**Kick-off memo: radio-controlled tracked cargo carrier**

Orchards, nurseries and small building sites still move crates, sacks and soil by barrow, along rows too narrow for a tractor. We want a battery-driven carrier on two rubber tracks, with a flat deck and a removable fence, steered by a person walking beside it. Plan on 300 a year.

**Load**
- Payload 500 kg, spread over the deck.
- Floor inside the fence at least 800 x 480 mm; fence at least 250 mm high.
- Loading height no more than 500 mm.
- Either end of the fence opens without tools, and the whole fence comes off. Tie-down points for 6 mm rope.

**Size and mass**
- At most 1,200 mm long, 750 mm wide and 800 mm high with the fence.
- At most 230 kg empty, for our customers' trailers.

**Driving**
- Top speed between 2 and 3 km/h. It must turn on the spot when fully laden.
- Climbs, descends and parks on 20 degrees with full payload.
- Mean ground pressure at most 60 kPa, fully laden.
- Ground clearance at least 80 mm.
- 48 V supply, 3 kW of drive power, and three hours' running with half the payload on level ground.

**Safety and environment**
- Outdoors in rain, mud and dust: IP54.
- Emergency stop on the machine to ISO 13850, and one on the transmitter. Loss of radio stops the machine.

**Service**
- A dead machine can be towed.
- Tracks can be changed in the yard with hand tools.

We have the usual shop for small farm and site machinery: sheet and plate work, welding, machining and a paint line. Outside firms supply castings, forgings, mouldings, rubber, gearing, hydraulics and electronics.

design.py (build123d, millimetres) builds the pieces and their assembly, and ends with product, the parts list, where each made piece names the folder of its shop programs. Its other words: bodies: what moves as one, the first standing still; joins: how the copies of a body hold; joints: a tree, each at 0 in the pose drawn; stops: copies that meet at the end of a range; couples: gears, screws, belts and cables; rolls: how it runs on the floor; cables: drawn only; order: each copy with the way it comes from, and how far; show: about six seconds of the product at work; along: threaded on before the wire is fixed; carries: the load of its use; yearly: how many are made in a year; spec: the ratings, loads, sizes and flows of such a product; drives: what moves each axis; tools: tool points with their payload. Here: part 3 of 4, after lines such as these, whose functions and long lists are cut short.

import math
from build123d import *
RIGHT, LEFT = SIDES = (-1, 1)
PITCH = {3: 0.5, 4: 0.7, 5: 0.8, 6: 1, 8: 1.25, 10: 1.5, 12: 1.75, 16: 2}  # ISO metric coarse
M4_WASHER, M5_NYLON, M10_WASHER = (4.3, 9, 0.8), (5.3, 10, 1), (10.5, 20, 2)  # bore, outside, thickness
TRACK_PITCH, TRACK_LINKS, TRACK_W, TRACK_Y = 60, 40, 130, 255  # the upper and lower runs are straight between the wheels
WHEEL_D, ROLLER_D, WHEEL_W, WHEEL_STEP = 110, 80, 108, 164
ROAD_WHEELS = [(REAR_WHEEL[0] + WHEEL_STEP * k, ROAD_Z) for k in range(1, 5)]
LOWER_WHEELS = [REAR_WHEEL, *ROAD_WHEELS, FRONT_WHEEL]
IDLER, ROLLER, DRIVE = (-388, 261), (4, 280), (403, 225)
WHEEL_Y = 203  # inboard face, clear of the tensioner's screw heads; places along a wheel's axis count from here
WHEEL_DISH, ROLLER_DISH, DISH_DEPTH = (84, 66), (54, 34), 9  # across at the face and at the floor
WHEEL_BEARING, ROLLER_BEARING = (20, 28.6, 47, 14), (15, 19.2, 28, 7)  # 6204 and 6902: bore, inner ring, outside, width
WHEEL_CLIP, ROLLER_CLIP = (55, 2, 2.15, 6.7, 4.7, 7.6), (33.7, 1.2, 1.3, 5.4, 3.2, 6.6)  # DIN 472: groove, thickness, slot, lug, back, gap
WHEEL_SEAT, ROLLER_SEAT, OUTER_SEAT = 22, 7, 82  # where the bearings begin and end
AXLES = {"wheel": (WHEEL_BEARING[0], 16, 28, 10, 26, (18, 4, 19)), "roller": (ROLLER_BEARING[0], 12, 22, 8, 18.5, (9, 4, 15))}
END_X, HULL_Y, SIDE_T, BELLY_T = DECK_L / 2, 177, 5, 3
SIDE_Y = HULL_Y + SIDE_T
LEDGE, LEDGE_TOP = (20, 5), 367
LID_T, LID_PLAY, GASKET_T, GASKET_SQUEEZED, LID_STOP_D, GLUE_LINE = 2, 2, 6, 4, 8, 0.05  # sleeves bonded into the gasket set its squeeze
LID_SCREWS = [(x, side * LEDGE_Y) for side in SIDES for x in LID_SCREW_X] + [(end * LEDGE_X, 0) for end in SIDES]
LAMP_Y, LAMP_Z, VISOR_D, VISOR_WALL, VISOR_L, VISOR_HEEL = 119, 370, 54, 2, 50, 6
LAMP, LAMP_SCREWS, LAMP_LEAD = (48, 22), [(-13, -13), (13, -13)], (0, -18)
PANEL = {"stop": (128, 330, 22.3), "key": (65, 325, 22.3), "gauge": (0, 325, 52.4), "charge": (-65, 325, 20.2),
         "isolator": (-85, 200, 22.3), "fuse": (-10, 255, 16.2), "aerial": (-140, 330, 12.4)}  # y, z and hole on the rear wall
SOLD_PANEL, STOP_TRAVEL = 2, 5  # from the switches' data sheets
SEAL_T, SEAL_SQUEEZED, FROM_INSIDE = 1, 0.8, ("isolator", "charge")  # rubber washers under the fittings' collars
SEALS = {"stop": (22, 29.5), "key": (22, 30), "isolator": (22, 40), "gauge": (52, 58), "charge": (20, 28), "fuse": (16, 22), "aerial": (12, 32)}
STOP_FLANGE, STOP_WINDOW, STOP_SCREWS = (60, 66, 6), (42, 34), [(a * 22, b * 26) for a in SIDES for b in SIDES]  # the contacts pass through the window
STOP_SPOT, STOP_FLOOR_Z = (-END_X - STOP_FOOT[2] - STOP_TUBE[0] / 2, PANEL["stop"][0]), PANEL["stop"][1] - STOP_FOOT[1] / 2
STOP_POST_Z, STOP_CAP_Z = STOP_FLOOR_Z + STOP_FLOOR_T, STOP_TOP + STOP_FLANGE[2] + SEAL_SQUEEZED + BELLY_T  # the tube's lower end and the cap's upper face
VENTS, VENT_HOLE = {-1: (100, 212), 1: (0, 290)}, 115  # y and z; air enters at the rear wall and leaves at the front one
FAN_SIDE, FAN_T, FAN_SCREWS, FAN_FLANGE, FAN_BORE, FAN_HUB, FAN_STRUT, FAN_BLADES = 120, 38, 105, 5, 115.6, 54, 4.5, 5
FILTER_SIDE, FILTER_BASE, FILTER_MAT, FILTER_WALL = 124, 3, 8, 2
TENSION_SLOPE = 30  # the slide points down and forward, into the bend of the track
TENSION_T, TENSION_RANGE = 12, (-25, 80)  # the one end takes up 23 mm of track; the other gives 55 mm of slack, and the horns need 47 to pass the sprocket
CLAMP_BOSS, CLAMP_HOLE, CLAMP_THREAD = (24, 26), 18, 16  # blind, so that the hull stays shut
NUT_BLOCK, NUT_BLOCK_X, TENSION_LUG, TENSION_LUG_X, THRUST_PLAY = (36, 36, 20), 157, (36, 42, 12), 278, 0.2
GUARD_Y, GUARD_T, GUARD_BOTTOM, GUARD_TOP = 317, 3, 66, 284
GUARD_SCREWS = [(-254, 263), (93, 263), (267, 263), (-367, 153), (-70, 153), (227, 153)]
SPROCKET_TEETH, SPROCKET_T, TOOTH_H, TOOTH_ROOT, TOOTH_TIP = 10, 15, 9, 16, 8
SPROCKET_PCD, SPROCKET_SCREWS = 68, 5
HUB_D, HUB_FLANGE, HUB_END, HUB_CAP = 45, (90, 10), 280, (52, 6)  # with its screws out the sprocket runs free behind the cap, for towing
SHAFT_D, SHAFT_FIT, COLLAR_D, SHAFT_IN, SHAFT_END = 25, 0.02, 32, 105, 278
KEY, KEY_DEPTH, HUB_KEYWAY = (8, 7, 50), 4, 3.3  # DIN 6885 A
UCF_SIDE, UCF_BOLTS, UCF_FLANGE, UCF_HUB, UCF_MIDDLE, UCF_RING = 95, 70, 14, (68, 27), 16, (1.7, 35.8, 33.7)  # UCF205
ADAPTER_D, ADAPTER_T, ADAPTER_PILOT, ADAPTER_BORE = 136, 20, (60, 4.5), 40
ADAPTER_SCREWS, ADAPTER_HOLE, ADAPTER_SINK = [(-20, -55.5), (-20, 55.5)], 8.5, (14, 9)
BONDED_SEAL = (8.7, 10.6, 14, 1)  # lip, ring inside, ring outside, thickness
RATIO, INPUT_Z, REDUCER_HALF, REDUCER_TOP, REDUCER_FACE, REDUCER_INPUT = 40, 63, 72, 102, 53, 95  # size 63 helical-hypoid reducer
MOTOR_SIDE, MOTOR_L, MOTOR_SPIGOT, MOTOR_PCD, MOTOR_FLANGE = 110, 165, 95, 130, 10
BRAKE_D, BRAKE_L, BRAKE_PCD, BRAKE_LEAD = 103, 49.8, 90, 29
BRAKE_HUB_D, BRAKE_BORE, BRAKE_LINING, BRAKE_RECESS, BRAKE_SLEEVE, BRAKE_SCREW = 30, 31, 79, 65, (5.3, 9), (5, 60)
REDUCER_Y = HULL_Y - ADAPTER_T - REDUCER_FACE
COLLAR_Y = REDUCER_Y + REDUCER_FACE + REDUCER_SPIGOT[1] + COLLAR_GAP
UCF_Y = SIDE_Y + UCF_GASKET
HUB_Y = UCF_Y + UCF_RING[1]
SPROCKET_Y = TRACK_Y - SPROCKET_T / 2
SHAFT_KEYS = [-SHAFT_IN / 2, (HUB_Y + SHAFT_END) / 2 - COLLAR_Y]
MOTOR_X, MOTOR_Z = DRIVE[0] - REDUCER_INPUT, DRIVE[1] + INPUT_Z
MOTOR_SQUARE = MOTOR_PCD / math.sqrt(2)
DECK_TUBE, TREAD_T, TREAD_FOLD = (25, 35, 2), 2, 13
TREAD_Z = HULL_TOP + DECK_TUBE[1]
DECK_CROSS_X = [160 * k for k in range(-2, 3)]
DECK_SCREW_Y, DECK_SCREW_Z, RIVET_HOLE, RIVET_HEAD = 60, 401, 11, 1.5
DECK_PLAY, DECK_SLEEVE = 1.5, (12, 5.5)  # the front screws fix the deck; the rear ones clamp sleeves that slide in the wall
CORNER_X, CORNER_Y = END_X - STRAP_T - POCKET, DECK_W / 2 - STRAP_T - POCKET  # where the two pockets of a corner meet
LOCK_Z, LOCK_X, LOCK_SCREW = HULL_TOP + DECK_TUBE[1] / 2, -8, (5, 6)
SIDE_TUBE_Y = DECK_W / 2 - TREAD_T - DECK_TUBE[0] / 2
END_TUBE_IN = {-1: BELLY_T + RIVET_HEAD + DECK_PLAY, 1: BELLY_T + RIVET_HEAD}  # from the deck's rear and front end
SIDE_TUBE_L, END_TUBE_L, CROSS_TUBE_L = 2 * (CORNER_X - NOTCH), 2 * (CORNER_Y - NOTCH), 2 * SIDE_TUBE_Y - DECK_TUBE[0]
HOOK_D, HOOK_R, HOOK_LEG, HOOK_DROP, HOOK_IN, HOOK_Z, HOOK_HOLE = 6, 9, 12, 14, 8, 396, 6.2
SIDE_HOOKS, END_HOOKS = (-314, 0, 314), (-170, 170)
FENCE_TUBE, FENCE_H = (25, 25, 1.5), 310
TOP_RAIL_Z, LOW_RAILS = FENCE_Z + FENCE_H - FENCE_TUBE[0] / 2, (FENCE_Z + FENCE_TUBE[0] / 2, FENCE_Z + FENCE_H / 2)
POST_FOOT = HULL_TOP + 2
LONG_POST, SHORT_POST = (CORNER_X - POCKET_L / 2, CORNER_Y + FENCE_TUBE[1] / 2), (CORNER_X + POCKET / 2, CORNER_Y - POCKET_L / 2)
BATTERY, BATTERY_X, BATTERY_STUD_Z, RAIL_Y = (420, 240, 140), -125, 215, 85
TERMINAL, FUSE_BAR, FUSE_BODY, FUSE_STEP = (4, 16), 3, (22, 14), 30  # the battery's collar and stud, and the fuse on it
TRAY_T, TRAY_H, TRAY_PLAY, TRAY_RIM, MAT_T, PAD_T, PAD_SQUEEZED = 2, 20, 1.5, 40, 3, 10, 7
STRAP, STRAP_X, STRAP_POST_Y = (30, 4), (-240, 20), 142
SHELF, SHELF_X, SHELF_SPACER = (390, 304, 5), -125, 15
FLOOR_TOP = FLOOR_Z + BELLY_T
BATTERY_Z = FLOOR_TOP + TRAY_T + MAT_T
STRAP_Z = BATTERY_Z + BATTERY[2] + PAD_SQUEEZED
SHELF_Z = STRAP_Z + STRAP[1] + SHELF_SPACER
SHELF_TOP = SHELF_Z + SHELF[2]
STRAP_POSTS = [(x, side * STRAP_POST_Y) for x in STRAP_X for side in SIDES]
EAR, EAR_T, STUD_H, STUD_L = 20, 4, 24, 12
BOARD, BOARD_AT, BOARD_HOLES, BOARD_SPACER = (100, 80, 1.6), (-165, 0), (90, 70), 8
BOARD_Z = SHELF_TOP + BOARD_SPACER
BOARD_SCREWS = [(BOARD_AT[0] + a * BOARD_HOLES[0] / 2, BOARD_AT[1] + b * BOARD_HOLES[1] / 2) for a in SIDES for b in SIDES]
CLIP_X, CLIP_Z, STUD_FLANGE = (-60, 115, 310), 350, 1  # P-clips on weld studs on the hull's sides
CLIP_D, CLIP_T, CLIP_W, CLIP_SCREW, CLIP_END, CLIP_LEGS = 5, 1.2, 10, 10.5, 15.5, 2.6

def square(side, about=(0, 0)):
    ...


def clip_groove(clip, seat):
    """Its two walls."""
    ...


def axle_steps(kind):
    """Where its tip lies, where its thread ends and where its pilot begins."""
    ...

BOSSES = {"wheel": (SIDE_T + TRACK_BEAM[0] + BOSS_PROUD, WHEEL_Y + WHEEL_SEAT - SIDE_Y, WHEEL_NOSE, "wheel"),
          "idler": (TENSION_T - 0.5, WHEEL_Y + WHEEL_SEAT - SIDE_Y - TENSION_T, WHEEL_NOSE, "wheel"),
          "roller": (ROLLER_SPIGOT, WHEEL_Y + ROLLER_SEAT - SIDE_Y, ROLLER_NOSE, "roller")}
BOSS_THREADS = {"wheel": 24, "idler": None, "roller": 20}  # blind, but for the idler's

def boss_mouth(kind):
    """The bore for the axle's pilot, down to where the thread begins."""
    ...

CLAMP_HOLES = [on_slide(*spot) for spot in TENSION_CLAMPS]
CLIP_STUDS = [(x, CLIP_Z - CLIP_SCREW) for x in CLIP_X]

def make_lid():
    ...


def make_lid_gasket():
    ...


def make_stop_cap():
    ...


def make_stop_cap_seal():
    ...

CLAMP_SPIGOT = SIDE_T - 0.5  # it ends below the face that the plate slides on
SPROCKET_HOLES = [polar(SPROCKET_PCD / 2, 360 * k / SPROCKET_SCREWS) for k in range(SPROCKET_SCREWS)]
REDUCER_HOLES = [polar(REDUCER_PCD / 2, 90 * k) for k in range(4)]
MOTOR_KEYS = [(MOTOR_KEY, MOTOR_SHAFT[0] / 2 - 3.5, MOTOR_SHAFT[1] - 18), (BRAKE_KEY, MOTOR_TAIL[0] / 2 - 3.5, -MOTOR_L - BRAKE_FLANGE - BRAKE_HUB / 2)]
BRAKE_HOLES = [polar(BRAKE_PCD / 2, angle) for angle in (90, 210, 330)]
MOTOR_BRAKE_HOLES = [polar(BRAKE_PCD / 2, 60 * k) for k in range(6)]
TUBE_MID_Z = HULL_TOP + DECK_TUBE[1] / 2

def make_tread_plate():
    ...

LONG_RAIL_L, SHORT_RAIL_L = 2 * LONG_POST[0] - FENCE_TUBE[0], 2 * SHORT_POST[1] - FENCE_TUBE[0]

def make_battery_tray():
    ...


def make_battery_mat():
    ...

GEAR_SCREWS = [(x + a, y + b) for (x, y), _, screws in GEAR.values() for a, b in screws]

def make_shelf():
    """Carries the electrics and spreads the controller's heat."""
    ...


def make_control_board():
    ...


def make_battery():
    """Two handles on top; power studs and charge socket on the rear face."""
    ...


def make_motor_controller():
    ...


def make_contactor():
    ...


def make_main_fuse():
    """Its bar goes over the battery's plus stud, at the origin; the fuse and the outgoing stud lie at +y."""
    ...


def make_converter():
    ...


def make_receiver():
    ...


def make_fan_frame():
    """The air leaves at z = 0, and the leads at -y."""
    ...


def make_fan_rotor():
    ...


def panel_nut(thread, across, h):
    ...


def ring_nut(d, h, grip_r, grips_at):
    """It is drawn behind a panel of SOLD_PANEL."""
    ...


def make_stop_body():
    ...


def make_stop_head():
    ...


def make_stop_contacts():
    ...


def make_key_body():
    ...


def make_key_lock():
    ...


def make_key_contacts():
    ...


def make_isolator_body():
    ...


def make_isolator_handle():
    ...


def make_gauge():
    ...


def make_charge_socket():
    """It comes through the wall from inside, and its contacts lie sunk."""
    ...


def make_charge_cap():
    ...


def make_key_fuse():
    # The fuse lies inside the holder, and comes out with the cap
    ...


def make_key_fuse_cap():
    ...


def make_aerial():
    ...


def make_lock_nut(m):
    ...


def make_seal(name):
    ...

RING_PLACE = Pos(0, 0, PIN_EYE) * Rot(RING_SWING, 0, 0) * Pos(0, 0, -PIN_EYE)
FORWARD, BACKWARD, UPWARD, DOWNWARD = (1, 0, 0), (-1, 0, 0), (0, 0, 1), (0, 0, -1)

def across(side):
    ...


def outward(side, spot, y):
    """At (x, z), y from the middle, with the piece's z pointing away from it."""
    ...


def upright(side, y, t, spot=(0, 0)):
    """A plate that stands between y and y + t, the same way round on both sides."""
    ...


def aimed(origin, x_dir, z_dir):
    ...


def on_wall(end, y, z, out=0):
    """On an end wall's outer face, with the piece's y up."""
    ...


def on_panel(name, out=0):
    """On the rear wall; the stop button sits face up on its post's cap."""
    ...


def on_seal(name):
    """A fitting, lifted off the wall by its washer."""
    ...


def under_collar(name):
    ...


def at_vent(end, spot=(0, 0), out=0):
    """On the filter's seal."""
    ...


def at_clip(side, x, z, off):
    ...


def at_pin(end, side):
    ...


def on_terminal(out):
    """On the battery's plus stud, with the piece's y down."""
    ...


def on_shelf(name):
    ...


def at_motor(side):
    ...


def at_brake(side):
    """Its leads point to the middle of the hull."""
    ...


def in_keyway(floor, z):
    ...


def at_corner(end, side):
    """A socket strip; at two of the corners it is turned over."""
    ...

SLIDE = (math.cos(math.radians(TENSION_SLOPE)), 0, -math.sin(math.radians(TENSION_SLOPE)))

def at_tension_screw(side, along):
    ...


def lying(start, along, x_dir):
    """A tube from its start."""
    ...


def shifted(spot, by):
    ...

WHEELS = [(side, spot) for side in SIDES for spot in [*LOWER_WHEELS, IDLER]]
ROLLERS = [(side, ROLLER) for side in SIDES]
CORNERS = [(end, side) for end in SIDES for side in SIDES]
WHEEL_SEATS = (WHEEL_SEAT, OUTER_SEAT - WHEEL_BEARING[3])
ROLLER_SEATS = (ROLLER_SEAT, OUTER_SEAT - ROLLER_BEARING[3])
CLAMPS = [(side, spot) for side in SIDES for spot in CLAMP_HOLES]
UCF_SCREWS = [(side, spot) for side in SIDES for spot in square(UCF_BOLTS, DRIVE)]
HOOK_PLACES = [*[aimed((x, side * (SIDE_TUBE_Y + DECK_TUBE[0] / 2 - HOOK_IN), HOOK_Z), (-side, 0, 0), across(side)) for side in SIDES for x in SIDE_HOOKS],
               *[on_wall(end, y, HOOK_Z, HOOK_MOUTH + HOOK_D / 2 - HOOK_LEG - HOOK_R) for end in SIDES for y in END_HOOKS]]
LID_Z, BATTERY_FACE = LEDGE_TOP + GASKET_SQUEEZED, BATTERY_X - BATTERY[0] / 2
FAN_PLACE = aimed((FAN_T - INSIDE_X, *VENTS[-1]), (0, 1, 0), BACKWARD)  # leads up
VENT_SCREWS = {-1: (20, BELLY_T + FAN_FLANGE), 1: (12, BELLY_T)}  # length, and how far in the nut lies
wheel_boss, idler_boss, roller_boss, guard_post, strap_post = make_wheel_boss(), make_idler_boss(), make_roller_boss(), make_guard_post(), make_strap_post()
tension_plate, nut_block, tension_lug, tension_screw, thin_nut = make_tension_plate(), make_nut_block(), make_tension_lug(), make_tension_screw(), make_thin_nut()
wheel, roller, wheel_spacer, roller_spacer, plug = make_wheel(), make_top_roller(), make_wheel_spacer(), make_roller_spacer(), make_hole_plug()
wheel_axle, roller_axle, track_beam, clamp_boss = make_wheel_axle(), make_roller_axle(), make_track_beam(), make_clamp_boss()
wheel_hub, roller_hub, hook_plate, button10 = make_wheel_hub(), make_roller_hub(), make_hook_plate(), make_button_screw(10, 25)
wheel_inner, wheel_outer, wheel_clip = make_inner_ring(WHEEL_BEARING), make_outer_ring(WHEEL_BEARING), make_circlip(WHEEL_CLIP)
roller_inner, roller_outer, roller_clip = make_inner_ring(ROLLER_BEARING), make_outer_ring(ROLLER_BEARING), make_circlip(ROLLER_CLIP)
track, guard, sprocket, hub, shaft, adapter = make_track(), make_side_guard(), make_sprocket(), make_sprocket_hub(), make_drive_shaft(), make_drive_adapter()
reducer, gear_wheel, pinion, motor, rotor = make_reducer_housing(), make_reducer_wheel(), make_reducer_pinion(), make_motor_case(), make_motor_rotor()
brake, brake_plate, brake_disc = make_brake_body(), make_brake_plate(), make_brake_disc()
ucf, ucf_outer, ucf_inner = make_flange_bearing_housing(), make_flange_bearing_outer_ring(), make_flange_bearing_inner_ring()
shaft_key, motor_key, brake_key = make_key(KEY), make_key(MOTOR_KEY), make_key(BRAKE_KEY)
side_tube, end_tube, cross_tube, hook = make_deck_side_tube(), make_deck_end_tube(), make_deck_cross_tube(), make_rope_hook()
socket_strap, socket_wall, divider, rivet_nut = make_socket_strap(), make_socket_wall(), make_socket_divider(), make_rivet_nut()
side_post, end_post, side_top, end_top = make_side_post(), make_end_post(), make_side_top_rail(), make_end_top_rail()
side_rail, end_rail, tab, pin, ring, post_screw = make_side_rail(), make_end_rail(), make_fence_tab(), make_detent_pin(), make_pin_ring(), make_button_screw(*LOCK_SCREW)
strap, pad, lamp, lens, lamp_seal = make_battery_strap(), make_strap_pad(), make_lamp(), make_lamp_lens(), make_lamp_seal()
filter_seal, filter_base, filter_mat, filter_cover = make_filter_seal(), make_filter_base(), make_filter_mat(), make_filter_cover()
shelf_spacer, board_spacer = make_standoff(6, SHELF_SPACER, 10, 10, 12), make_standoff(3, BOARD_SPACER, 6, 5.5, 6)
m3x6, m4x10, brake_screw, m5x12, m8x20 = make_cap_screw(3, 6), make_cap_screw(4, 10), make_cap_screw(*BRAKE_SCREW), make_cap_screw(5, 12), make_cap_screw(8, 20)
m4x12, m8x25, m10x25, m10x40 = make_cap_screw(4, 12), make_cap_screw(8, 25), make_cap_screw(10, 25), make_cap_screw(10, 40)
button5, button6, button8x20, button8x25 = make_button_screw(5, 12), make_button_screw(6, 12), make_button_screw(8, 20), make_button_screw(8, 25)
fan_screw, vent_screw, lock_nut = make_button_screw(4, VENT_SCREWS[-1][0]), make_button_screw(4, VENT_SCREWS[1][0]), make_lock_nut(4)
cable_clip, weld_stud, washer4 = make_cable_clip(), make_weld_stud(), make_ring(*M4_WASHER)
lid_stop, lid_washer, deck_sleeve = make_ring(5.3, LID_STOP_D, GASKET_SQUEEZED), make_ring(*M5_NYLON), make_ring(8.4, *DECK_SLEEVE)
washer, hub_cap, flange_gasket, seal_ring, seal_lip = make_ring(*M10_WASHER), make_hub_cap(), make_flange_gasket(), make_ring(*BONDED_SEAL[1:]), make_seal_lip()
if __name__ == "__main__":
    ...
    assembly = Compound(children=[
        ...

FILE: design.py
        *[at_tension_screw(s, TENSION_LUG_X) * tension_lug for s in SIDES],  # Tension lug
        *[outward(s, p, HULL_Y) * clamp_boss for s, p in CLAMPS],  # Clamp boss
        *[at_clip(s, *p, 0) * weld_stud for s in SIDES for p in CLIP_STUDS],  # Clip stud
        Pos(BATTERY_X, 0, FLOOR_TOP) * make_battery_tray(),  # Battery tray-1
        *[Pos(x, y, FLOOR_TOP) * strap_post for x, y in STRAP_POSTS],  # Strap post
        Pos(0, 0, LID_Z - GASKET_T) * make_lid_gasket(),  # Lid gasket-1
        Pos(0, 0, LID_Z) * make_lid(),  # Lid-1
        *[Pos(x, y, LEDGE_TOP) * lid_stop for x, y in LID_SCREWS],  # Lid stop
        *[Pos(x, y, LID_Z + LID_T) * lid_washer for x, y in LID_SCREWS],  # Lid washer
        *[Pos(x, y, LID_Z + LID_T + M5_NYLON[2]) * button5 for x, y in LID_SCREWS],  # Lid screw

        *[upright(s, SIDE_Y, TENSION_T, IDLER) * Rot(0, 0, -TENSION_SLOPE) * tension_plate for s in SIDES],  # Tension plate
        *[outward(s, IDLER, SIDE_Y + TENSION_T) * idler_boss for s in SIDES],  # Idler boss
        *[at_tension_screw(s, NUT_BLOCK_X) * nut_block for s in SIDES],  # Nut block
        *[outward(s, p, SIDE_Y + TENSION_T) * washer for s, p in CLAMPS],  # Clamp washer
        *[outward(s, p, SIDE_Y + TENSION_T + M10_WASHER[2]) * button10 for s, p in CLAMPS],  # Clamp screw
        *[at_tension_screw(s, TENSION_LUG_X + TENSION_LUG[2]) * tension_screw for s in SIDES],  # Tension screw
        *[at_tension_screw(s, TENSION_LUG_X - THRUST_PLAY - 8 * k) * thin_nut for s in SIDES for k in (1, 2)],  # Thrust nut

        *[outward(s, p, WHEEL_Y) * wheel for s, p in WHEELS],  # Wheel
        *[outward(s, p, WHEEL_Y) * roller for s, p in ROLLERS],  # Top roller
        *[outward(s, p, WHEEL_Y) * wheel_hub for s, p in WHEELS],  # Wheel hub
        *[outward(s, p, WHEEL_Y) * roller_hub for s, p in ROLLERS],  # Roller hub
        *[outward(s, p, WHEEL_Y) * wheel_axle for s, p in WHEELS],  # Wheel axle
        *[outward(s, p, WHEEL_Y) * roller_axle for s, p in ROLLERS],  # Roller axle
        *[outward(s, p, WHEEL_Y + WHEEL_W - DISH_DEPTH) * plug for s, p in WHEELS + ROLLERS],  # Wheel plug
        *[outward(s, p, WHEEL_Y + z) * wheel_inner for s, p in WHEELS for z in WHEEL_SEATS],  # Wheel bearing inner ring
        *[outward(s, p, WHEEL_Y + z) * wheel_outer for s, p in WHEELS for z in WHEEL_SEATS],  # Wheel bearing outer ring
        *[outward(s, p, WHEEL_Y + WHEEL_SEAT + WHEEL_BEARING[3]) * wheel_spacer for s, p in WHEELS],  # Wheel spacer
        *[outward(s, p, WHEEL_Y + clip_groove(WHEEL_CLIP, WHEEL_SEAT)[0]) * wheel_clip for s, p in WHEELS],  # Wheel circlip
        *[outward(s, p, WHEEL_Y + z) * roller_inner for s, p in ROLLERS for z in ROLLER_SEATS],  # Roller bearing inner ring
        *[outward(s, p, WHEEL_Y + z) * roller_outer for s, p in ROLLERS for z in ROLLER_SEATS],  # Roller bearing outer ring
        *[outward(s, p, WHEEL_Y + ROLLER_SEAT + ROLLER_BEARING[3]) * roller_spacer for s, p in ROLLERS],  # Roller spacer
        *[outward(s, p, WHEEL_Y + clip_groove(ROLLER_CLIP, ROLLER_SEAT)[0]) * roller_clip for s, p in ROLLERS],  # Roller circlip
        *[Pos(0, s * TRACK_Y, 0) * track for s in SIDES],  # Track
        *[upright(s, GUARD_Y, GUARD_T) * guard for s in SIDES],  # Side guard
        *[outward(s, p, GUARD_Y + GUARD_T) * m5x12 for s in SIDES for p in GUARD_SCREWS],  # Guard screw

        *[Pos(DRIVE[0], s * REDUCER_Y, DRIVE[1]) * reducer for s in SIDES],  # Reducer housing
        *[outward(s, DRIVE, REDUCER_Y) * gear_wheel for s in SIDES],  # Reducer wheel
        *[at_motor(s) * pinion for s in SIDES],  # Reducer pinion
        *[at_motor(s) * motor for s in SIDES],  # Motor case
        *[at_motor(s) * rotor for s in SIDES],  # Motor rotor
        *[at_motor(s) * in_keyway(*MOTOR_KEYS[0][1:]) * motor_key for s in SIDES],  # Motor key
        *[at_motor(s) * in_keyway(*MOTOR_KEYS[1][1:]) * brake_key for s in SIDES],  # Brake key
        *[at_motor(s) * Pos(x, y, -MOTOR_FLANGE) * Rot(180, 0, 0) * m8x20 for s in SIDES for x, y in square(MOTOR_SQUARE)],  # Motor screw
        *[at_brake(s) * brake for s in SIDES],  # Brake body
        *[at_brake(s) * brake_plate for s in SIDES],  # Brake plate
        *[at_motor(s) * Pos(0, 0, -MOTOR_L) * Rot(180, 0, 0) * brake_disc for s in SIDES],  # Brake disc
        *[at_brake(s) * Pos(x, y, BRAKE_L) * brake_screw for s in SIDES for x, y in BRAKE_HOLES],  # Brake screw
        *[outward(s, DRIVE, HULL_Y - ADAPTER_T) * adapter for s in SIDES],  # Drive adapter
        *[outward(s, shifted(DRIVE, p), HULL_Y - ADAPTER_SINK[1]) * m8x25 for s in SIDES for p in REDUCER_HOLES],  # Reducer screw
        *[outward(s, shifted(DRIVE, p), SIDE_Y) * seal_ring for s in SIDES for p in ADAPTER_SCREWS],  # Bonded seal ring
        *[outward(s, shifted(DRIVE, p), SIDE_Y) * seal_lip for s in SIDES for p in ADAPTER_SCREWS],  # Bonded seal lip
        *[outward(s, shifted(DRIVE, p), SIDE_Y + BONDED_SEAL[3]) * button8x20 for s in SIDES for p in ADAPTER_SCREWS],  # Adapter screw
        *[outward(s, DRIVE, COLLAR_Y) * shaft for s in SIDES],  # Drive shaft
        *[outward(s, DRIVE, COLLAR_Y) * in_keyway(SHAFT_D / 2 - KEY_DEPTH, z) * shaft_key for s in SIDES for z in SHAFT_KEYS],  # Shaft key
        *[outward(s, DRIVE, SIDE_Y) * flange_gasket for s in SIDES],  # Flange gasket
        *[outward(s, DRIVE, UCF_Y) * ucf for s in SIDES],  # Flange bearing housing
        *[outward(s, DRIVE, UCF_Y + UCF_MIDDLE) * ucf_outer for s in SIDES],  # Flange bearing outer ring
        *[outward(s, DRIVE, UCF_Y + UCF_RING[0]) * ucf_inner for s in SIDES],  # Flange bearing inner ring
        *[outward(s, p, UCF_Y + UCF_FLANGE) * washer for s, p in UCF_SCREWS],  # Bearing washer
        *[outward(s, p, UCF_Y + UCF_FLANGE + M10_WASHER[2]) * m10x40 for s, p in UCF_SCREWS],  # Bearing screw
        *[outward(s, DRIVE, HUB_Y) * hub for s in SIDES],  # Sprocket hub
        *[outward(s, DRIVE, HUB_END) * hub_cap for s in SIDES],  # Hub cap
        *[outward(s, DRIVE, HUB_END + HUB_CAP[1]) * m10x25 for s in SIDES],  # Hub screw
        *[upright(s, SPROCKET_Y, SPROCKET_T, DRIVE) * sprocket for s in SIDES],  # Sprocket
        *[outward(s, shifted(DRIVE, p), SPROCKET_Y + SPROCKET_T) * m8x25 for s in SIDES for p in SPROCKET_HOLES],  # Sprocket screw

        *[lying((-s * SIDE_TUBE_L / 2, s * SIDE_TUBE_Y, TUBE_MID_Z), (s, 0, 0), (0, s, 0)) * side_tube for s in SIDES],  # Deck side tube
        *[lying((e * (END_X - END_TUBE_IN[e] - DECK_TUBE[0] / 2), e * END_TUBE_L / 2, TUBE_MID_Z), (0, -e, 0), (e, 0, 0)) * end_tube for e in SIDES],  # Deck end tube
        *[lying((x, CROSS_TUBE_L / 2, TUBE_MID_Z), (0, -1, 0), (1, 0, 0)) * cross_tube for x in DECK_CROSS_X],  # Deck cross tube
        *[at_corner(e, s) * socket_wall for e, s in CORNERS],  # Socket wall
        *[at_corner(e, s) * socket_strap for e, s in CORNERS],  # Socket strap
        *[at_corner(e, s) * divider for e, s in CORNERS],  # Socket divider
        Pos(0, 0, TREAD_Z) * make_tread_plate(),  # Tread plate-1
        *[place * hook for place in HOOK_PLACES],  # Rope hook
        *[place * Pos(0, 0, HOOK_IN) * hook_plate for place in HOOK_PLACES[:2 * len(SIDE_HOOKS)]],  # Hook plate
        *[on_wall(e, s * DECK_SCREW_Y, DECK_SCREW_Z, -END_TUBE_IN[e]) * rivet_nut for e, s in CORNERS],  # Rivet nut
        *[on_wall(-1, s * DECK_SCREW_Y, DECK_SCREW_Z, -BELLY_T - DECK_PLAY) * deck_sleeve for s in SIDES],  # Deck sleeve
        *[on_wall(e, s * DECK_SCREW_Y, DECK_SCREW_Z, (DECK_SLEEVE[1] - BELLY_T - DECK_PLAY) * (e < 0)) * button8x25 for e, s in CORNERS],  # Deck screw

        *[aimed((e * LONG_POST[0], s * LONG_POST[1], POST_FOOT), (e, 0, 0), (0, 0, 1)) * side_post for s in SIDES for e in SIDES],  # Side post
        *[lying((-LONG_POST[0], s * LONG_POST[1], TOP_RAIL_Z), (1, 0, 0), (0, 0, 1)) * side_top for s in SIDES],  # Side top rail
        *[lying((-LONG_RAIL_L / 2, s * LONG_POST[1], z), (1, 0, 0), (0, 0, -1)) * side_rail for s in SIDES for z in LOW_RAILS],  # Side rail
        *[aimed((e * SHORT_POST[0], s * SHORT_POST[1], POST_FOOT), (0, s, 0), (0, 0, 1)) * end_post for e, s in CORNERS],  # End post
        *[lying((e * SHORT_POST[0], -SHORT_POST[1], TOP_RAIL_Z), (0, 1, 0), (0, 0, 1)) * end_top for e in SIDES],  # End top rail
        *[lying((e * SHORT_POST[0], -SHORT_RAIL_L / 2, z), (0, 1, 0), (0, 0, -1)) * end_rail for e in SIDES for z in LOW_RAILS],  # End rail
        *[aimed((e * (CORNER_X + 2.5), s * (SHORT_POST[1] + FENCE_TUBE[0] / 2), TOP_RAIL_Z), (0, s, 0), (e, 0, 0)) * tab for e, s in CORNERS],  # Fence tab
        *[outward(s, (e * (CORNER_X + LOCK_X), LOCK_Z), CORNER_Y + FENCE_TUBE[1] + LOCK_SCREW[1]) * post_screw for e, s in CORNERS],  # Post screw
        *[at_pin(e, s) * pin for e, s in CORNERS],  # Fence pin
        *[at_pin(e, s) * RING_PLACE * ring for e, s in CORNERS],  # Fence pin ring

        Pos(BATTERY_X, 0, BATTERY_Z - MAT_T) * make_battery_mat(),  # Battery mat-1
        Pos(BATTERY_X, 0, BATTERY_Z) * make_battery(),  # Battery-1
        on_terminal(0) * make_main_fuse(),  # Main fuse-1
        on_terminal(FUSE_BAR) * make_lock_nut(8),  # Fuse nut-1
        *[Pos(x, 0, STRAP_Z - PAD_T) * pad for x in STRAP_X],  # Strap pad
        *[Pos(x, 0, STRAP_Z) * strap for x in STRAP_X],  # Battery strap
        *[Pos(x, y, STRAP_Z + STRAP[1]) * shelf_spacer for x, y in STRAP_POSTS],  # Shelf spacer
        Pos(SHELF_X, 0, SHELF_Z) * make_shelf(),  # Shelf-1
        *[Pos(x, y, SHELF_TOP) * button6 for x, y in STRAP_POSTS],  # Shelf screw
        on_shelf("Motor controller") * make_motor_controller(),  # Motor controller-1
        on_shelf("Contactor") * make_contactor(),  # Contactor-1
        on_shelf("Converter") * make_converter(),  # Converter-1
        on_shelf("Receiver") * make_receiver(),  # Receiver-1
        *[Pos(x, y, SHELF_TOP + EAR_T) * m4x10 for x, y in GEAR_SCREWS],  # Case screw
        *[Pos(x, y, SHELF_TOP) * board_spacer for x, y in BOARD_SCREWS],  # Board spacer
        Pos(*BOARD_AT, BOARD_Z) * make_control_board(),  # Control board-1
        *[Pos(x, y, BOARD_Z + BOARD[2]) * m3x6 for x, y in BOARD_SCREWS],  # Board screw
        *[at_clip(s, x, CLIP_Z, STUD_FLANGE) * cable_clip for s in SIDES for x in CLIP_X],  # Cable clip
        *[at_clip(s, *p, STUD_FLANGE + CLIP_LEGS) * washer4 for s in SIDES for p in CLIP_STUDS],  # Clip washer
        *[at_clip(s, *p, STUD_FLANGE + CLIP_LEGS + M4_WASHER[2]) * lock_nut for s in SIDES for p in CLIP_STUDS],  # Clip nut
        FAN_PLACE * make_fan_frame(),  # Fan frame-1
        FAN_PLACE * make_fan_rotor(),  # Fan rotor-1
        *[at_vent(e, out=-SEAL_T) * filter_seal for e in SIDES],  # Filter seal
        *[at_vent(e) * filter_base for e in SIDES],  # Filter base
        *[at_vent(e) * filter_mat for e in SIDES],  # Filter mat
        *[at_vent(e) * filter_cover for e in SIDES],  # Filter cover
        *[at_vent(-1, p, FILTER_BASE) * fan_screw for p in square(FAN_SCREWS)],  # Fan screw
        *[at_vent(1, p, FILTER_BASE) * vent_screw for p in square(FAN_SCREWS)],  # Vent screw
        *[at_vent(e, p, -SEAL_SQUEEZED - VENT_SCREWS[e][1]) * Rot(180, 0, 0) * lock_nut for e in SIDES for p in square(FAN_SCREWS)],  # Vent nut
        *[on_wall(1, s * LAMP_Y, LAMP_Z, SEAL_SQUEEZED) * lamp for s in SIDES],  # Head lamp
        *[on_wall(1, s * LAMP_Y, LAMP_Z, SEAL_SQUEEZED) * lens for s in SIDES],  # Head lamp lens
        *[on_wall(1, s * LAMP_Y, LAMP_Z, SEAL_SQUEEZED - SEAL_T) * lamp_seal for s in SIDES],  # Head lamp seal
        *[on_wall(1, s * LAMP_Y + y, LAMP_Z + z, -BELLY_T - M4_WASHER[2]) * washer4 for s in SIDES for y, z in LAMP_SCREWS],  # Lamp washer
        *[on_wall(1, s * LAMP_Y + y, LAMP_Z + z, -BELLY_T - M4_WASHER[2]) * Rot(180, 0, 0) * m4x12 for s in SIDES for y, z in LAMP_SCREWS],  # Lamp screw
        Pos(*STOP_SPOT, STOP_CAP_Z - BELLY_T - SEAL_T) * make_stop_cap_seal(),  # Stop cap seal-1
        Pos(*STOP_SPOT, STOP_CAP_Z - BELLY_T) * make_stop_cap(),  # Stop cap-1
        *[Pos(*shifted(STOP_SPOT, p), STOP_CAP_Z) * button5 for p in STOP_SCREWS],  # Stop cap screw
        on_seal("stop") * make_stop_body(),  # Stop button body-1
        on_seal("stop") * make_stop_head(),  # Stop button head-1

        on_panel("stop", SOLD_PANEL - BELLY_T) * ring_nut(29, 6, 1.45, 14.5),  # Stop button nut-1
        on_seal("stop") * make_stop_contacts(),  # Stop button contacts-1
        on_seal("key") * make_key_body(),  # Key switch body-1
        on_seal("key") * Rot(0, 0, 45) * make_key_lock(),  # Key switch lock-1
        on_panel("key", SOLD_PANEL - BELLY_T) * ring_nut(28.6, 5, 1.2, 14.6),  # Key switch nut-1
        on_seal("key") * make_key_contacts(),  # Key switch contacts-1
        on_seal("isolator") * make_isolator_body(),  # Isolator body-1
        on_panel("isolator") * panel_nut(22, 30, 6),  # Isolator nut-1
        on_seal("isolator") * make_isolator_handle(),  # Isolator handle-1
        on_seal("gauge") * make_gauge(),  # Charge gauge-1
        on_panel("gauge", -BELLY_T - 10) * panel_nut(52, 60, 10),  # Charge gauge nut-1
        on_seal("charge") * make_charge_socket(),  # Charge socket-1
        on_panel("charge") * panel_nut(20, 23, 3),  # Charge socket nut-1
        on_seal("charge") * make_charge_cap(),  # Charge socket cap-1
        on_seal("fuse") * make_key_fuse(),  # Key fuse-1
        on_panel("fuse", -BELLY_T - 4) * panel_nut(16, 20, 4),  # Key fuse nut-1
        on_seal("fuse") * make_key_fuse_cap(),  # Key fuse cap-1
        on_seal("aerial") * make_aerial(),  # Aerial-1
        on_panel("aerial", -BELLY_T - 4) * panel_nut(12, 17, 4),  # Aerial nut-1
        under_collar("stop") * make_seal("stop"),  # Stop button seal-1
        under_collar("key") * make_seal("key"),  # Key switch seal-1
        under_collar("isolator") * make_seal("isolator"),  # Isolator seal-1
        under_collar("gauge") * make_seal("gauge"),  # Charge gauge seal-1
        under_collar("charge") * make_seal("charge"),  # Charge socket seal-1
        under_collar("fuse") * make_seal("fuse"),  # Key fuse seal-1
        under_collar("aerial") * make_seal("aerial"),  # Aerial seal-1
    ])


# ---------------------------------------------------------------- parts list

HAND = {RIGHT: "right", LEFT: "left"}
WHEEL_NAMES = ["rear wheel", *[f"road wheel {k + 1}" for k in range(len(ROAD_WHEELS))], "front wheel", "idler"]
S235, S355, BLACK = "mild steel S235", "structural steel S355", "black paint"
REDUCER = "helical-hypoid gear reducer size 63, 40:1, 200 N m, hollow output 25, input 19"
MOTOR = "brushless motor 48 V 1500 W 3000 rpm, 110 flange, Hall sensors, winding thermistor, rear shaft"
BRAKE = "spring-applied brake, 8 N m size with springs for 4 N m, 24 V, bore 19, 103 x 49.8, flange"
UCF = "flanged bearing unit UCF205, shaft 25, bolts 70 apart"
STOP = "emergency stop button 22 mm, 40 mm head, twist release, 2 NC"
KEY_SWITCH = "panel key switch 22 mm, 2 positions, maintained, 1 NO"
ISOLATOR = "battery isolator switch 48 V 200 A, M22 neck"
GAUGE = "battery gauge 48 V, 52 mm, sealed"
CHARGE_SOCKET = "sealed charging socket 20 mm with cap, 3 female contacts, 20 A"
FUSE_HOLDER = "sealed panel fuse holder M16 with screw cap, and its fuse 6.3 x 32, 5 A 125 V DC"
AERIAL = "stub aerial 2.4 GHz, M12 panel mount"
HEAD_LAMP = "LED head lamp 24 V 10 W, 48 mm, sealed"
FITTINGS = {"stop": "Stop button", "key": "Key switch", "isolator": "Isolator", "gauge": "Charge gauge", "charge": "Charge socket", "fuse": "Key fuse", "aerial": "Aerial"}
PIN = "detent pin 6 x 30 with ring, stainless, 17 kN double shear"
FAN = "axial fan 120 x 120 x 38, 24 V, 185 m3/h"
FILTER = "louvred air filter for a 120 mm fan, with mat, IP54"
SCREW_SEAL = "bonded seal M8, 8.7 x 14 x 1, nitrile, 400 bar"


def made(name, material, finish, **more):
    return {name: {"folder": name.lower().replace(" ", "_"), "material": material, "finish": finish, **more}}


def bought(name, sold_as, material, finish, grams, **more):
    return {name: {"bought": sold_as, "material": material, "finish": finish, "grams": grams, **more}}


def thread(male, m, start, end, pitch=None):
    return {"male": male, "d": m, "pitch": pitch or PITCH[m], "from": list(start), "to": list(end)}


def on_axis(male, m, start, end, pitch=None):
    return [thread(male, m, (0, 0, start), (0, 0, end), pitch)]


def boss_thread(kind):
    m, floor = boss_mouth(kind)[-1]
    return on_axis(False, m, floor - BOSS_THREADS[kind] if BOSS_THREADS[kind] else -BOSSES[kind][0], floor)


def axle_thread(kind):
    return on_axis(True, AXLES[kind][1], *axle_steps(kind)[:2])


REDUCER_THREADS = [*[thread(False, 8, (x, side * REDUCER_FACE, z), (x, side * (REDUCER_FACE - 16), z)) for side in SIDES for x, z in REDUCER_HOLES],
                   *[thread(False, 8, (-REDUCER_INPUT, y, INPUT_Z + z), (12 - REDUCER_INPUT, y, INPUT_Z + z)) for y, z in square(MOTOR_SQUARE)]]
WELDED_S235 = ["Belly", "Stop foot", "Stop floor", "Stop post", "Stop flange", "Track beam", "Cross member", "Long ledge", "Short ledge", "Lamp visor", "Switch hood", "Hook plate", "Guard post", "Tension lug", "Battery tray", "Strap post",
               "Deck side tube", "Deck end tube", "Deck cross tube", "Socket wall", "Socket strap", "Socket divider",
               "Side post", "Side top rail", "Side rail", "End post", "End top rail", "End rail"]
STANDARD = {"Lid screw": "ISO7380 M5x12", "Stop cap screw": "ISO7380 M5x12", "Lid washer": "NYLON M5", "Clamp washer": "ISO7089 M10", "Clamp screw": "ISO7380 M10x25",
            "Tension screw": "ISO4017 M16x160", "Thrust nut": "ISO4035 M16", "Wheel bearing inner ring": "BEARING 6204", "Wheel bearing outer ring": "BEARING 6204",
            "Roller bearing inner ring": "BEARING 6902", "Roller bearing outer ring": "BEARING 6902", "Guard screw": "ISO4762 M5x12",
            "Motor screw": "ISO4762 M8x20", "Brake screw": "ISO4762 M5x60", "Reducer screw": "ISO4762 M8x25", "Adapter screw": "ISO7380 M8x20",
            "Bearing washer": "ISO7089 M10", "Bearing screw": "ISO4762 M10x40", "Hub screw": "ISO4762 M10x25", "Sprocket screw": "ISO4762 M8x25",
            "Deck screw": "ISO7380 M8x25", "Post screw": "ISO7380 M5x6", "Shelf screw": "ISO7380 M6x12", "Case screw": "ISO4762 M4x10",
            "Board screw": "ISO4762 M3x6", "Lamp screw": "ISO4762 M4x12", "Lamp washer": "ISO7089 M4", "Clip washer": "ISO7089 M4", "Clip nut": "ISO10511 M4",
            "Fan screw": "ISO7380 M4x20", "Vent screw": "ISO7380 M4x12", "Vent nut": "ISO10511 M4", "Fuse nut": "ISO7040 M8"}
OUT_OF_DOORS = ["Guard screw", "Stop cap screw", "Post screw", "Lid screw", "Clamp screw", "Adapter screw", "Bearing screw", "Hub screw", "Sprocket screw", "Fan screw", "Vent screw"]
PIECES = {
    **{name: made(name, S235, BLACK)[name] for name in [*WELDED_S235, "Lid"]},  # the stop post's cap is yellow
    **{name: made(name, S355, BLACK)[name] for name in ("Hull side", "Tension plate", "Side guard", "Rope hook", "Fence tab", "Tow eye")},
    **made("Clamp boss", S355, BLACK, threads=on_axis(False, 10, CLAMP_SPIGOT - CLAMP_THREAD, CLAMP_SPIGOT)),
    **made("Nut block", S235, BLACK, threads=on_axis(False, 16, 0, NUT_BLOCK[2])),
    **made("Tread plate", "steel DC01", BLACK),
    **made("Stop cap", S235, "yellow paint"),  # the ground behind the red button
    **made("Stop cap seal", "rubber EPDM", "black rubber"),
    **made("Wheel boss", S355, BLACK, threads=boss_thread("wheel")),
    **made("Idler boss", S355, BLACK, threads=boss_thread("idler")),
    **made("Roller boss", S355, BLACK, threads=boss_thread("roller")),
    **made("Wheel axle", "alloy steel 42CrMo4", "zinc steel", threads=axle_thread("wheel")),
    **made("Roller axle", "alloy steel 42CrMo4", "zinc steel", threads=axle_thread("roller")),
    **made("Wheel", "PA6", "black plastic"),
    **made("Top roller", "PA6", "black plastic"),
    **made("Wheel hub", S355, "zinc steel"),
    **made("Roller hub", S355, "zinc steel"),
    **made("Wheel spacer", S355, "bright steel"),
    **made("Roller spacer", S355, "bright steel"),
    **made("Sprocket", "steel C45", BLACK),
    **made("Sprocket hub", "steel C45", "blackened steel"),
    **made("Drive shaft", "alloy steel 42CrMo4", "blackened steel"),
    **made("Drive adapter", "aluminium 6061-T6", "aluminium"),
    **made("Lid gasket", "foam", "black foam"),
    **made("Strap pad", "foam", "black foam"),
    **made("Flange gasket", "card", "dark grey card"),
    **made("Battery mat", "rubber EPDM", "black rubber"),
    **made("Battery strap", S355, "zinc steel"),
    **made("Hub cap", S355, "blackened steel"),
    **made("Shelf", "aluminium 5052-H32", "aluminium"),
    **made("Control board", "FR4", "green plastic"),
    **{name: {"bought": sold_as} for name, sold_as in STANDARD.items()},
    **{name: {"bought": STANDARD[name], "finish": "zinc steel"} for name in OUT_OF_DOORS},
    **bought("Track", "rubber track 130 x 60 x 40", "rubber", "black rubber", 7500),
    **bought("Wheel circlip", "bore circlip DIN 472 52 x 2, groove 55 x 2.15", "spring steel", "blackened steel", 8.8, flexible=True),
    **bought("Roller circlip", "bore circlip DIN 472 32 x 1.2, groove 33.7 x 1.3", "spring steel", "blackened steel", 2.3, flexible=True),
    **bought("Wheel plug", "hole plug 13 mm, flat head 16.5, panel 0.8 to 3.2", "pa66", "black plastic", 0.71),
    **bought("Reducer housing", REDUCER, "aluminium A380", "blue paint", 3400, threads=REDUCER_THREADS),
    **bought("Reducer wheel", REDUCER, "case-hardening steel 16MnCr5", "bright steel", 2000),
    **bought("Reducer pinion", REDUCER, "case-hardening steel 16MnCr5", "bright steel", 700),
    **bought("Motor case", MOTOR, "aluminium 6063-T6", "dark grey paint", 3650, threads=[thread(False, BRAKE_SCREW[0], (x, y, -MOTOR_L), (x, y, 12 - MOTOR_L)) for x, y in MOTOR_BRAKE_HOLES]),
    **bought("Motor rotor", MOTOR, "steel C45", "bright steel", 1950),
    **bought("Brake body", BRAKE, S235, "zinc steel", 1439),
    **bought("Brake plate", BRAKE, S235, "nitrided grey steel", 348),
    **bought("Brake disc", BRAKE, "steel hub, aluminium disc with linings", "black linings", 144),
    **bought("Shaft key", "parallel key DIN6885 A 8 x 7 x 50, steel C45", "steel C45", "bright steel", 21),
    **bought("Motor key", "parallel key DIN6885 A 6 x 6 x 32, steel C45", "steel C45", "bright steel", 8.7),
    **bought("Brake key", "parallel key DIN6885 A 6 x 6 x 14, steel C45", "steel C45", "bright steel", 3.6),
    **bought("Flange bearing housing", UCF, "cast iron", "dark grey paint", 640),
    **bought("Flange bearing outer ring", UCF, "bearing steel 100Cr6 with rubber seals", "bright steel", 105),
    **bought("Flange bearing inner ring", UCF, "bearing steel 100Cr6", "bright steel", 86),
    **bought("Rivet nut", "blind rivet nut M8, flat head, sheet 0.5-3, steel", "zinc steel", "zinc steel", 6.7, threads=on_axis(False, 8, -8.5, -16.5)),
    **bought("Fence pin", PIN, "stainless steel 304", "stainless steel", 10.4),
    **bought("Fence pin ring", PIN, "stainless steel 304", "stainless steel", 1.02),
    **bought("Cable clip", "nylon P-clip 5 mm, 10 wide, M4, black", "pa6", "black plastic", 0.6),
    **bought("Clip stud", "weld stud M4 x 10, ISO 13918 PT, steel 4.8, copper plated", S235, "copper plated steel", 0.88, threads=on_axis(True, 4, 2, 10)),
    **bought("Lid stop", "spacer sleeve 5.3 x 8 x 4, stainless", "stainless steel 304", "stainless steel", 0.9),
    **bought("Deck sleeve", "spacer sleeve 8.4 x 12 x 5.5, stainless", "stainless steel 304", "stainless steel", 2.5),
    **bought("Bonded seal ring", SCREW_SEAL, "zinc steel", "zinc steel", 0.51),
    **bought("Bonded seal lip", SCREW_SEAL, "rubber NBR", "black rubber", 0.036),
    **bought("Fan frame", FAN, "pbt, glass-filled", "black plastic", 179.8),
    **bought("Fan rotor", FAN, "pbt, glass-filled, on a steel ring magnet", "dark grey plastic", 124),
    **bought("Filter seal", FILTER, "rubber EPDM", "black rubber", 7),
    **bought("Filter base", FILTER, "ABS", "black plastic", 22),
    **bought("Filter mat", FILTER, "foam", "black foam", 3),
    **bought("Filter cover", FILTER, "ABS", "black plastic", 48),
    **bought("Shelf spacer", "male-female hexagon standoff M6 x 15 + 10, 10 across flats, brass", "brass", "brass", 10.7, threads=on_axis(True, 6, -1.5, -10) + on_axis(False, 6, 15, 3)),
    **bought("Board spacer", "male-female hexagon standoff M3 x 8 + 6, 5.5 across flats, brass", "brass", "brass", 1.8, threads=on_axis(True, 3, -0.75, -6) + on_axis(False, 3, 8, 2)),
    **bought("Battery", "LiFePO4 battery pack 48 V 40 Ah with protection board, thermistors, a fused charging port and two handles", "ABS", "blue plastic", 19000,
             threads=[thread(True, 8, *[(-BATTERY[0] / 2 - out, -RAIL_Y, BATTERY_STUD_Z - BATTERY_Z) for out in TERMINAL])]),
    **bought("Motor controller", "two-channel brushless motor controller 48 V, 2 x 35 A, 60 A peak, with thermistor inputs", "aluminium 6063-T6", "aluminium", 1300),
    **bought("Contactor", "sealed contactor 48 V 200 A with precharge resistor and auxiliary contact, coil 24 V 6 W", "PBT-GF30", "black plastic", 300),
    **bought("Main fuse", "battery terminal fuse 100 A 58 V on its block", "PBT-GF30", "black plastic", 90),
    **bought("Converter", "DC-DC converter 48 V to 24 V 5 A, potted", "aluminium A380", "aluminium", 280),
    **bought("Receiver", "radio control receiver 2.4 GHz 5 V, serial output, with a 3 A stop relay that opens on the stop signal or on loss of radio", "ABS", "black plastic", 30),
    **bought("Head lamp", HEAD_LAMP, "aluminium A380", BLACK, 85, threads=[thread(False, 4, (x, y, 0), (x, y, 10)) for x, y in LAMP_SCREWS]),
    **bought("Head lamp lens", HEAD_LAMP, "PC", "clear", 6),
    **bought("Head lamp seal", HEAD_LAMP, "rubber EPDM", "black rubber", 2),
    **bought("Stop button body", STOP, "pa6", "black plastic", 14, threads=on_axis(True, 22, -13, -0.5, 1.5)),
    **bought("Stop button head", STOP, "pa6", "red plastic", 14),
    **bought("Stop button nut", STOP, "pa6", "grey plastic", 4, threads=on_axis(False, 22, -8, -2, 1.5)),
    **bought("Stop button contacts", STOP, "pa6", "grey plastic", 28),
    **bought("Key switch body", KEY_SWITCH, "pa6", "black plastic", 12, threads=on_axis(True, 22, -16, -2, 1.5)),
    **bought("Key switch lock", KEY_SWITCH, "zinc", "chrome", 24),
    **bought("Key switch nut", KEY_SWITCH, "pa6", "grey plastic", 2.5, threads=on_axis(False, 22, -7, -2, 1.5)),
    **bought("Key switch contacts", KEY_SWITCH, "pa6", "grey plastic", 20),
    **bought("Isolator body", ISOLATOR, "PA6-GF30", "black plastic", 170, threads=on_axis(True, 22, 0, 16, 1.5)),
    **bought("Isolator nut", ISOLATOR, "brass", "nickel", 18, threads=on_axis(False, 22, 0, 6, 1.5)),
    **bought("Isolator handle", ISOLATOR, "PA6-GF30", "black plastic", 14),
    **bought("Charge gauge", GAUGE, "ABS", "black plastic", 60, threads=on_axis(True, 52, -32, -1, 2)),
    **bought("Charge gauge nut", GAUGE, "ABS", "black plastic", 8, threads=on_axis(False, 52, 0, 10, 2)),
    **bought("Charge socket", CHARGE_SOCKET, "zinc", "nickel", 16, threads=on_axis(True, 20, -2, 12, 1)),
    **bought("Charge socket cap", CHARGE_SOCKET, "pa6", "black plastic", 3, threads=on_axis(False, 20, 4, 12, 1)),
    **bought("Charge socket nut", CHARGE_SOCKET, "brass", "nickel", 3, threads=on_axis(False, 20, 0, 3, 1)),
    **bought("Key fuse", FUSE_HOLDER, "PBT-GF30", "black plastic", 14, threads=on_axis(True, 16, -14, -1, 1) + on_axis(False, 12, -8, 4, 1)),
    **bought("Key fuse cap", FUSE_HOLDER, "PBT-GF30", "black plastic", 5, threads=on_axis(True, 12, -5, 3, 1)),
    **bought("Key fuse nut", FUSE_HOLDER, "brass", "nickel", 5, threads=on_axis(False, 16, 0, 4, 1)),
    **bought("Aerial", AERIAL, "ABS", "black plastic", 30, threads=on_axis(True, 12, -14, -1, 1)),
    **bought("Aerial nut", AERIAL, "brass", "nickel", 4, threads=on_axis(False, 12, 0, 4, 1)),
    **{f"{name} seal": {"bought": f"flat rubber washer {SEALS[short][0]} x {SEALS[short][1]} x {SEAL_T}, EPDM", "material": "rubber EPDM", "finish": "black rubber", "grams": 0.5}
       for short, name in FITTINGS.items()},
}


def copies(name, count, first=1):
    return [f"{name}-{n}" for n in range(first, first + count)]


def of(side, name, count=1):
    """The copies on one side, or at one end; right and rear come first."""
    return copies(name, count, 1 if side == RIGHT else count + 1)


def one(side, *names):
    return [of(side, name)[0] for name in names]


def wheel_set(n):
    """The copies on the nth passive axis, and that axis."""
    side, spot = (WHEELS + ROLLERS)[n - 1]
    kind, k = ("Wheel", n) if n <= len(WHEELS) else ("Roller", n - len(WHEELS))
    name = WHEEL_NAMES[(n - 1) % len(WHEEL_NAMES)] if kind == "Wheel" else "top roller"
    return {"side": side, "name": f"{HAND[side]} {name}", "at": [spot[0], side * TRACK_Y, spot[1]], "axle": f"{kind} axle-{k}", "plug": f"Wheel plug-{n}",
            "wheel": f"Wheel-{k}" if kind == "Wheel" else f"Top roller-{k}", "hub": f"{kind} hub-{k}", "spacer": f"{kind} spacer-{k}", "circlip": f"{kind} circlip-{k}",
            "inner": copies(f"{kind} bearing inner ring", 2, 2 * k - 1), "outer": copies(f"{kind} bearing outer ring", 2, 2 * k - 1),
            "on": f"{HAND[side]} slider" if spot == IDLER else "frame"}


WHEEL_SETS = [wheel_set(n + 1) for n in range(len(WHEELS + ROLLERS))]

# ---------------------------------------------------------------- what moves

# A new track is taut with the tensioner near 0; the travel back from there is for its stretch and wear.
BODIES, JOINTS, COUPLES, STOPS, DRIVES = {"frame": ["Belly-1"]}, [], [], [], []
for side, hand in HAND.items():
    idler = next(w for w in WHEEL_SETS if w["name"] == f"{hand} idler")
    screw_at = list(at_tension_screw(side, TENSION_LUG_X).position)
    BODIES |= {f"{hand} sprocket": one(side, "Sprocket", "Sprocket hub", "Drive shaft", "Reducer wheel", "Flange bearing inner ring", "Hub cap", "Hub screw")
               + of(side, "Shaft key", 2) + of(side, "Sprocket screw", SPROCKET_SCREWS),
               f"{hand} rotor": one(side, "Motor rotor", "Reducer pinion", "Motor key", "Brake key", "Brake disc"),
               f"{hand} slider": one(side, "Tension plate", "Idler boss", "Nut block") + [idler["axle"], idler["spacer"], *idler["inner"]],
               f"{hand} tension screw": one(side, "Tension screw") + of(side, "Thrust nut", 2)}
    JOINTS += [{"name": f"{hand} drive", "type": "hinge", "on": "frame", "moves": f"{hand} sprocket", "at": [DRIVE[0], side * TRACK_Y, DRIVE[1]], "axis": [0, 1, 0]},
               {"name": f"{hand} motor", "type": "hinge", "on": "frame", "moves": f"{hand} rotor", "at": [MOTOR_X, side * REDUCER_Y, MOTOR_Z], "axis": [1, 0, 0]},
               {"name": f"{hand} tension", "type": "slide", "on": "frame", "moves": f"{hand} slider", "at": idler["at"], "axis": list(SLIDE), "range": list(TENSION_RANGE),
                "holds_by": one(side, "Tension plate", "Hull side")},  # the three clamp screws are slackened before it slides
               {"name": f"{hand} adjuster", "type": "hinge", "on": "frame", "moves": f"{hand} tension screw", "at": screw_at, "axis": [-v for v in SLIDE],
                "range": [360 * way / PITCH[16] for way in TENSION_RANGE]}]
    COUPLES += [{"follows": f"{hand} motor", "drive": f"{hand} drive", "ratio": RATIO, "between": one(side, "Reducer pinion", "Reducer wheel"), "unit": True},
                {"follows": f"{hand} tension", "drive": f"{hand} adjuster", "ratio": PITCH[16] / 360, "between": one(side, "Nut block", "Tension screw")}]
    STOPS += [{"joint": f"{hand} tension", "at": way, "between": [of(side, "Tension plate")[0], of(side, "Clamp screw", 3)[0]]} for way in TENSION_RANGE]
    # 4.8 N m of the motor at 35 A through 40:1 at 90% efficiency; the controller's 60 A give the peak.
    # With 500 kg a pivot asks 165 N m on paving and 220 on turf; the brake holds 160 N m.
    DRIVES += [{"joint": f"{hand} drive", "by": one(side, "Motor case", "Motor rotor"), "rated": 170, "peak": 280, "speed": 3000 * 6 / RATIO, "brake": True}]
for w in WHEEL_SETS:
    BODIES[w["name"]] = [w["wheel"], w["hub"], *w["outer"], w["circlip"], w["plug"]]
    JOINTS += [{"name": w["name"], "type": "hinge", "on": w["on"], "moves": w["name"], "at": w["at"], "axis": [0, 1, 0]}]
    COUPLES += [{"follows": w["name"], "drive": f"{HAND[w['side']]} drive", "between": [w["wheel"], *one(w["side"], "Sprocket")], "belt": one(w["side"], "Track")[0]}]

# The moving parts of the bought switches, which latch inside, and of the fan; the twist that frees the stop button is left out
for name, kind, at, axis, fixed, moving, travel in (
        ("stop button", "slide", (*STOP_SPOT, STOP_CAP_Z), DOWNWARD, "Stop button body-1", "Stop button head-1", STOP_TRAVEL),
        ("key", "hinge", (-END_X, *PANEL["key"][:2]), FORWARD, "Key switch body-1", "Key switch lock-1", 90),
        ("isolator", "hinge", (-END_X, *PANEL["isolator"][:2]), FORWARD, "Isolator body-1", "Isolator handle-1", 90),
        ("fan", "hinge", (-END_X, *VENTS[-1]), FORWARD, "Fan frame-1", "Fan rotor-1", None)):
    BODIES[name] = [moving]
    JOINTS += [{"name": name, "type": kind, "on": "frame", "moves": name, "at": list(at), "axis": list(axis),
                **({"range": [0, travel], "holds_by": [moving, fixed]} if travel else {})}]

# ---------------------------------------------------------------- joins
# All is welded before the powder coat: the hull's seams, bosses and ledges by MIG all round, the tread plate in stitches, the clip studs by stud gun.
# The stop post's foot is welded at its sides and below; the 5 mm slot above it is too narrow for a torch, so a bead of sealant closes both seams there after the coat.
# Axles, hub screws and the drives' screws go in with medium thread locker, which also seals the threads of the flange bearings' screws.
# What is opened in service goes in dry: lid, deck, guards, fence, tensioners and the five screws of each sprocket.


def joined(how, pieces, *to):
    return [[piece, other, how] for piece in pieces for other in to]


def on_hull_side(side):
    return one(side, "Roller boss", "Tension lug") + of(side, "Wheel boss", len(LOWER_WHEELS)) + of(side, "Guard post", len(GUARD_SCREWS))


def in_hull_side(side):
    return of(side, "Clamp boss", len(CLAMP_HOLES)) + of(side, "Clip stud", len(CLIP_X))


CROSS_MEMBERS, CROSS_TUBES = copies("Cross member", len(ROAD_WHEELS)), copies("Deck cross tube", len(DECK_CROSS_X))
ON_BELLY = ["Switch hood-1", "Stop foot-1", "Tow eye-1", "Battery tray-1", *copies("Lamp visor", 2), *copies("Short ledge", 2), *copies("Strap post", 4), *CROSS_MEMBERS]
END_HOOKS_AT = {end: copies("Rope hook", len(END_HOOKS), 2 * len(SIDE_HOOKS) + 1 + len(END_HOOKS) * (end > 0)) for end in SIDES}
JOINS = [*joined("weld", ON_BELLY, "Belly-1"), *joined("weld", ["Stop foot-1", "Stop floor-1", "Stop flange-1"], "Stop post-1"), *joined("weld", CROSS_TUBES, "Tread plate-1"), ["Lid gasket-1", "Lid-1", "glue"], ["Battery mat-1", "Battery tray-1", "glue"],
         *joined("glue", copies("Lid stop", len(LID_SCREWS)), "Lid gasket-1")]
for side in SIDES:
    JOINS += joined("weld", ["Belly-1", *one(side, "Long ledge", "Track beam"), *on_hull_side(side)], *one(side, "Hull side"))
    JOINS += joined("weld", one(side, "Hull side"), *in_hull_side(side))
    JOINS += joined("weld", ["Belly-1", *CROSS_MEMBERS, *of(side, "Wheel boss", len(LOWER_WHEELS))], *one(side, "Track beam"))
    JOINS += joined("weld", one(side, "Idler boss", "Nut block"), *one(side, "Tension plate"))
    JOINS += joined("weld", ["Tread plate-1", *CROSS_TUBES, *of(side, "Hook plate", len(SIDE_HOOKS))], *one(side, "Deck side tube"))
    JOINS += [[hook, backing, "weld"] for hook, backing in zip(of(side, "Rope hook", len(SIDE_HOOKS)), of(side, "Hook plate", len(SIDE_HOOKS)))]
    JOINS += joined("weld", ["Tread plate-1", *END_HOOKS_AT[side], *of(side, "Socket wall", 2)], *one(side, "Deck end tube"))
    JOINS += joined("rests", CROSS_TUBES, *one(side, "Hull side"))  # the deck bears here, but isn't loose: four screws hold it to the end walls
    JOINS += joined("crimp", of(side, "Rivet nut", 2), *one(side, "Deck end tube"))
    JOINS += joined("weld", one(side, "Side top rail") + of(side, "Side rail", 2), *of(side, "Side post", 2))
    JOINS += joined("weld", one(side, "End top rail") + of(side, "End rail", 2), *of(side, "End post", 2))
    JOINS += joined("weld", ["Belly-1", *copies("Short ledge", 2)], *one(side, "Long ledge"))
    JOINS += joined("glue", one(side, "Strap pad"), *one(side, "Battery strap"))
for n, (end, side) in enumerate(CORNERS, 1):
    JOINS += joined("weld", [f"Socket strap-{n}", *one(side, "Deck side tube")], f"Socket wall-{n}")
    JOINS += [[f"Socket divider-{n}", f"Socket strap-{n}", "weld"], [f"Fence tab-{n}", f"End post-{n}", "weld"], [f"Fence pin-{n}", f"End post-{n}", "snap"]]
for w in WHEEL_SETS:
    JOINS += joined("press", [*w["outer"], w["wheel"]], w["hub"]) + joined("snap", [w["circlip"], w["plug"]], w["wheel"])

# ---------------------------------------------------------------- order of assembly


def put(pieces, way=None, travel=100, **more):
    return {"put": pieces, **({"from": list(way), "travel": travel} if way else {}), **more}


def group(name, *steps):
    return {"group": name, "steps": list(steps)}


def hull_steps():
    """The hull is welded, tapped and coated before anything is screwed to it; so are sliders, deck and panels."""
    steps = [put(["Belly-1"]), put([*CROSS_MEMBERS, "Tow eye-1"], DOWNWARD, 40), put(copies("Track beam", 2), DOWNWARD, 40),
             put(["Battery tray-1"], UPWARD, 300), put(copies("Strap post", 4), UPWARD, 300),
             put(copies("Lamp visor", 2), FORWARD, 20), group("stop post", put(["Stop post-1"]), put(["Stop floor-1"], DOWNWARD, 20), put(["Stop flange-1"], UPWARD, 20), put(["Stop foot-1"], FORWARD, 20)),
             put(["@stop post"], BACKWARD, 20),
             put(["Switch hood-1"], BACKWARD, 20), put(copies("Short ledge", 2), UPWARD, 60)]
    for side in SIDES:
        steps += [put(one(side, "Hull side"), across(side), 20), put(on_hull_side(side), across(side), 50), put(in_hull_side(side), across(-side), 20),
                  put(one(side, "Long ledge"), UPWARD, 60)]
    return steps
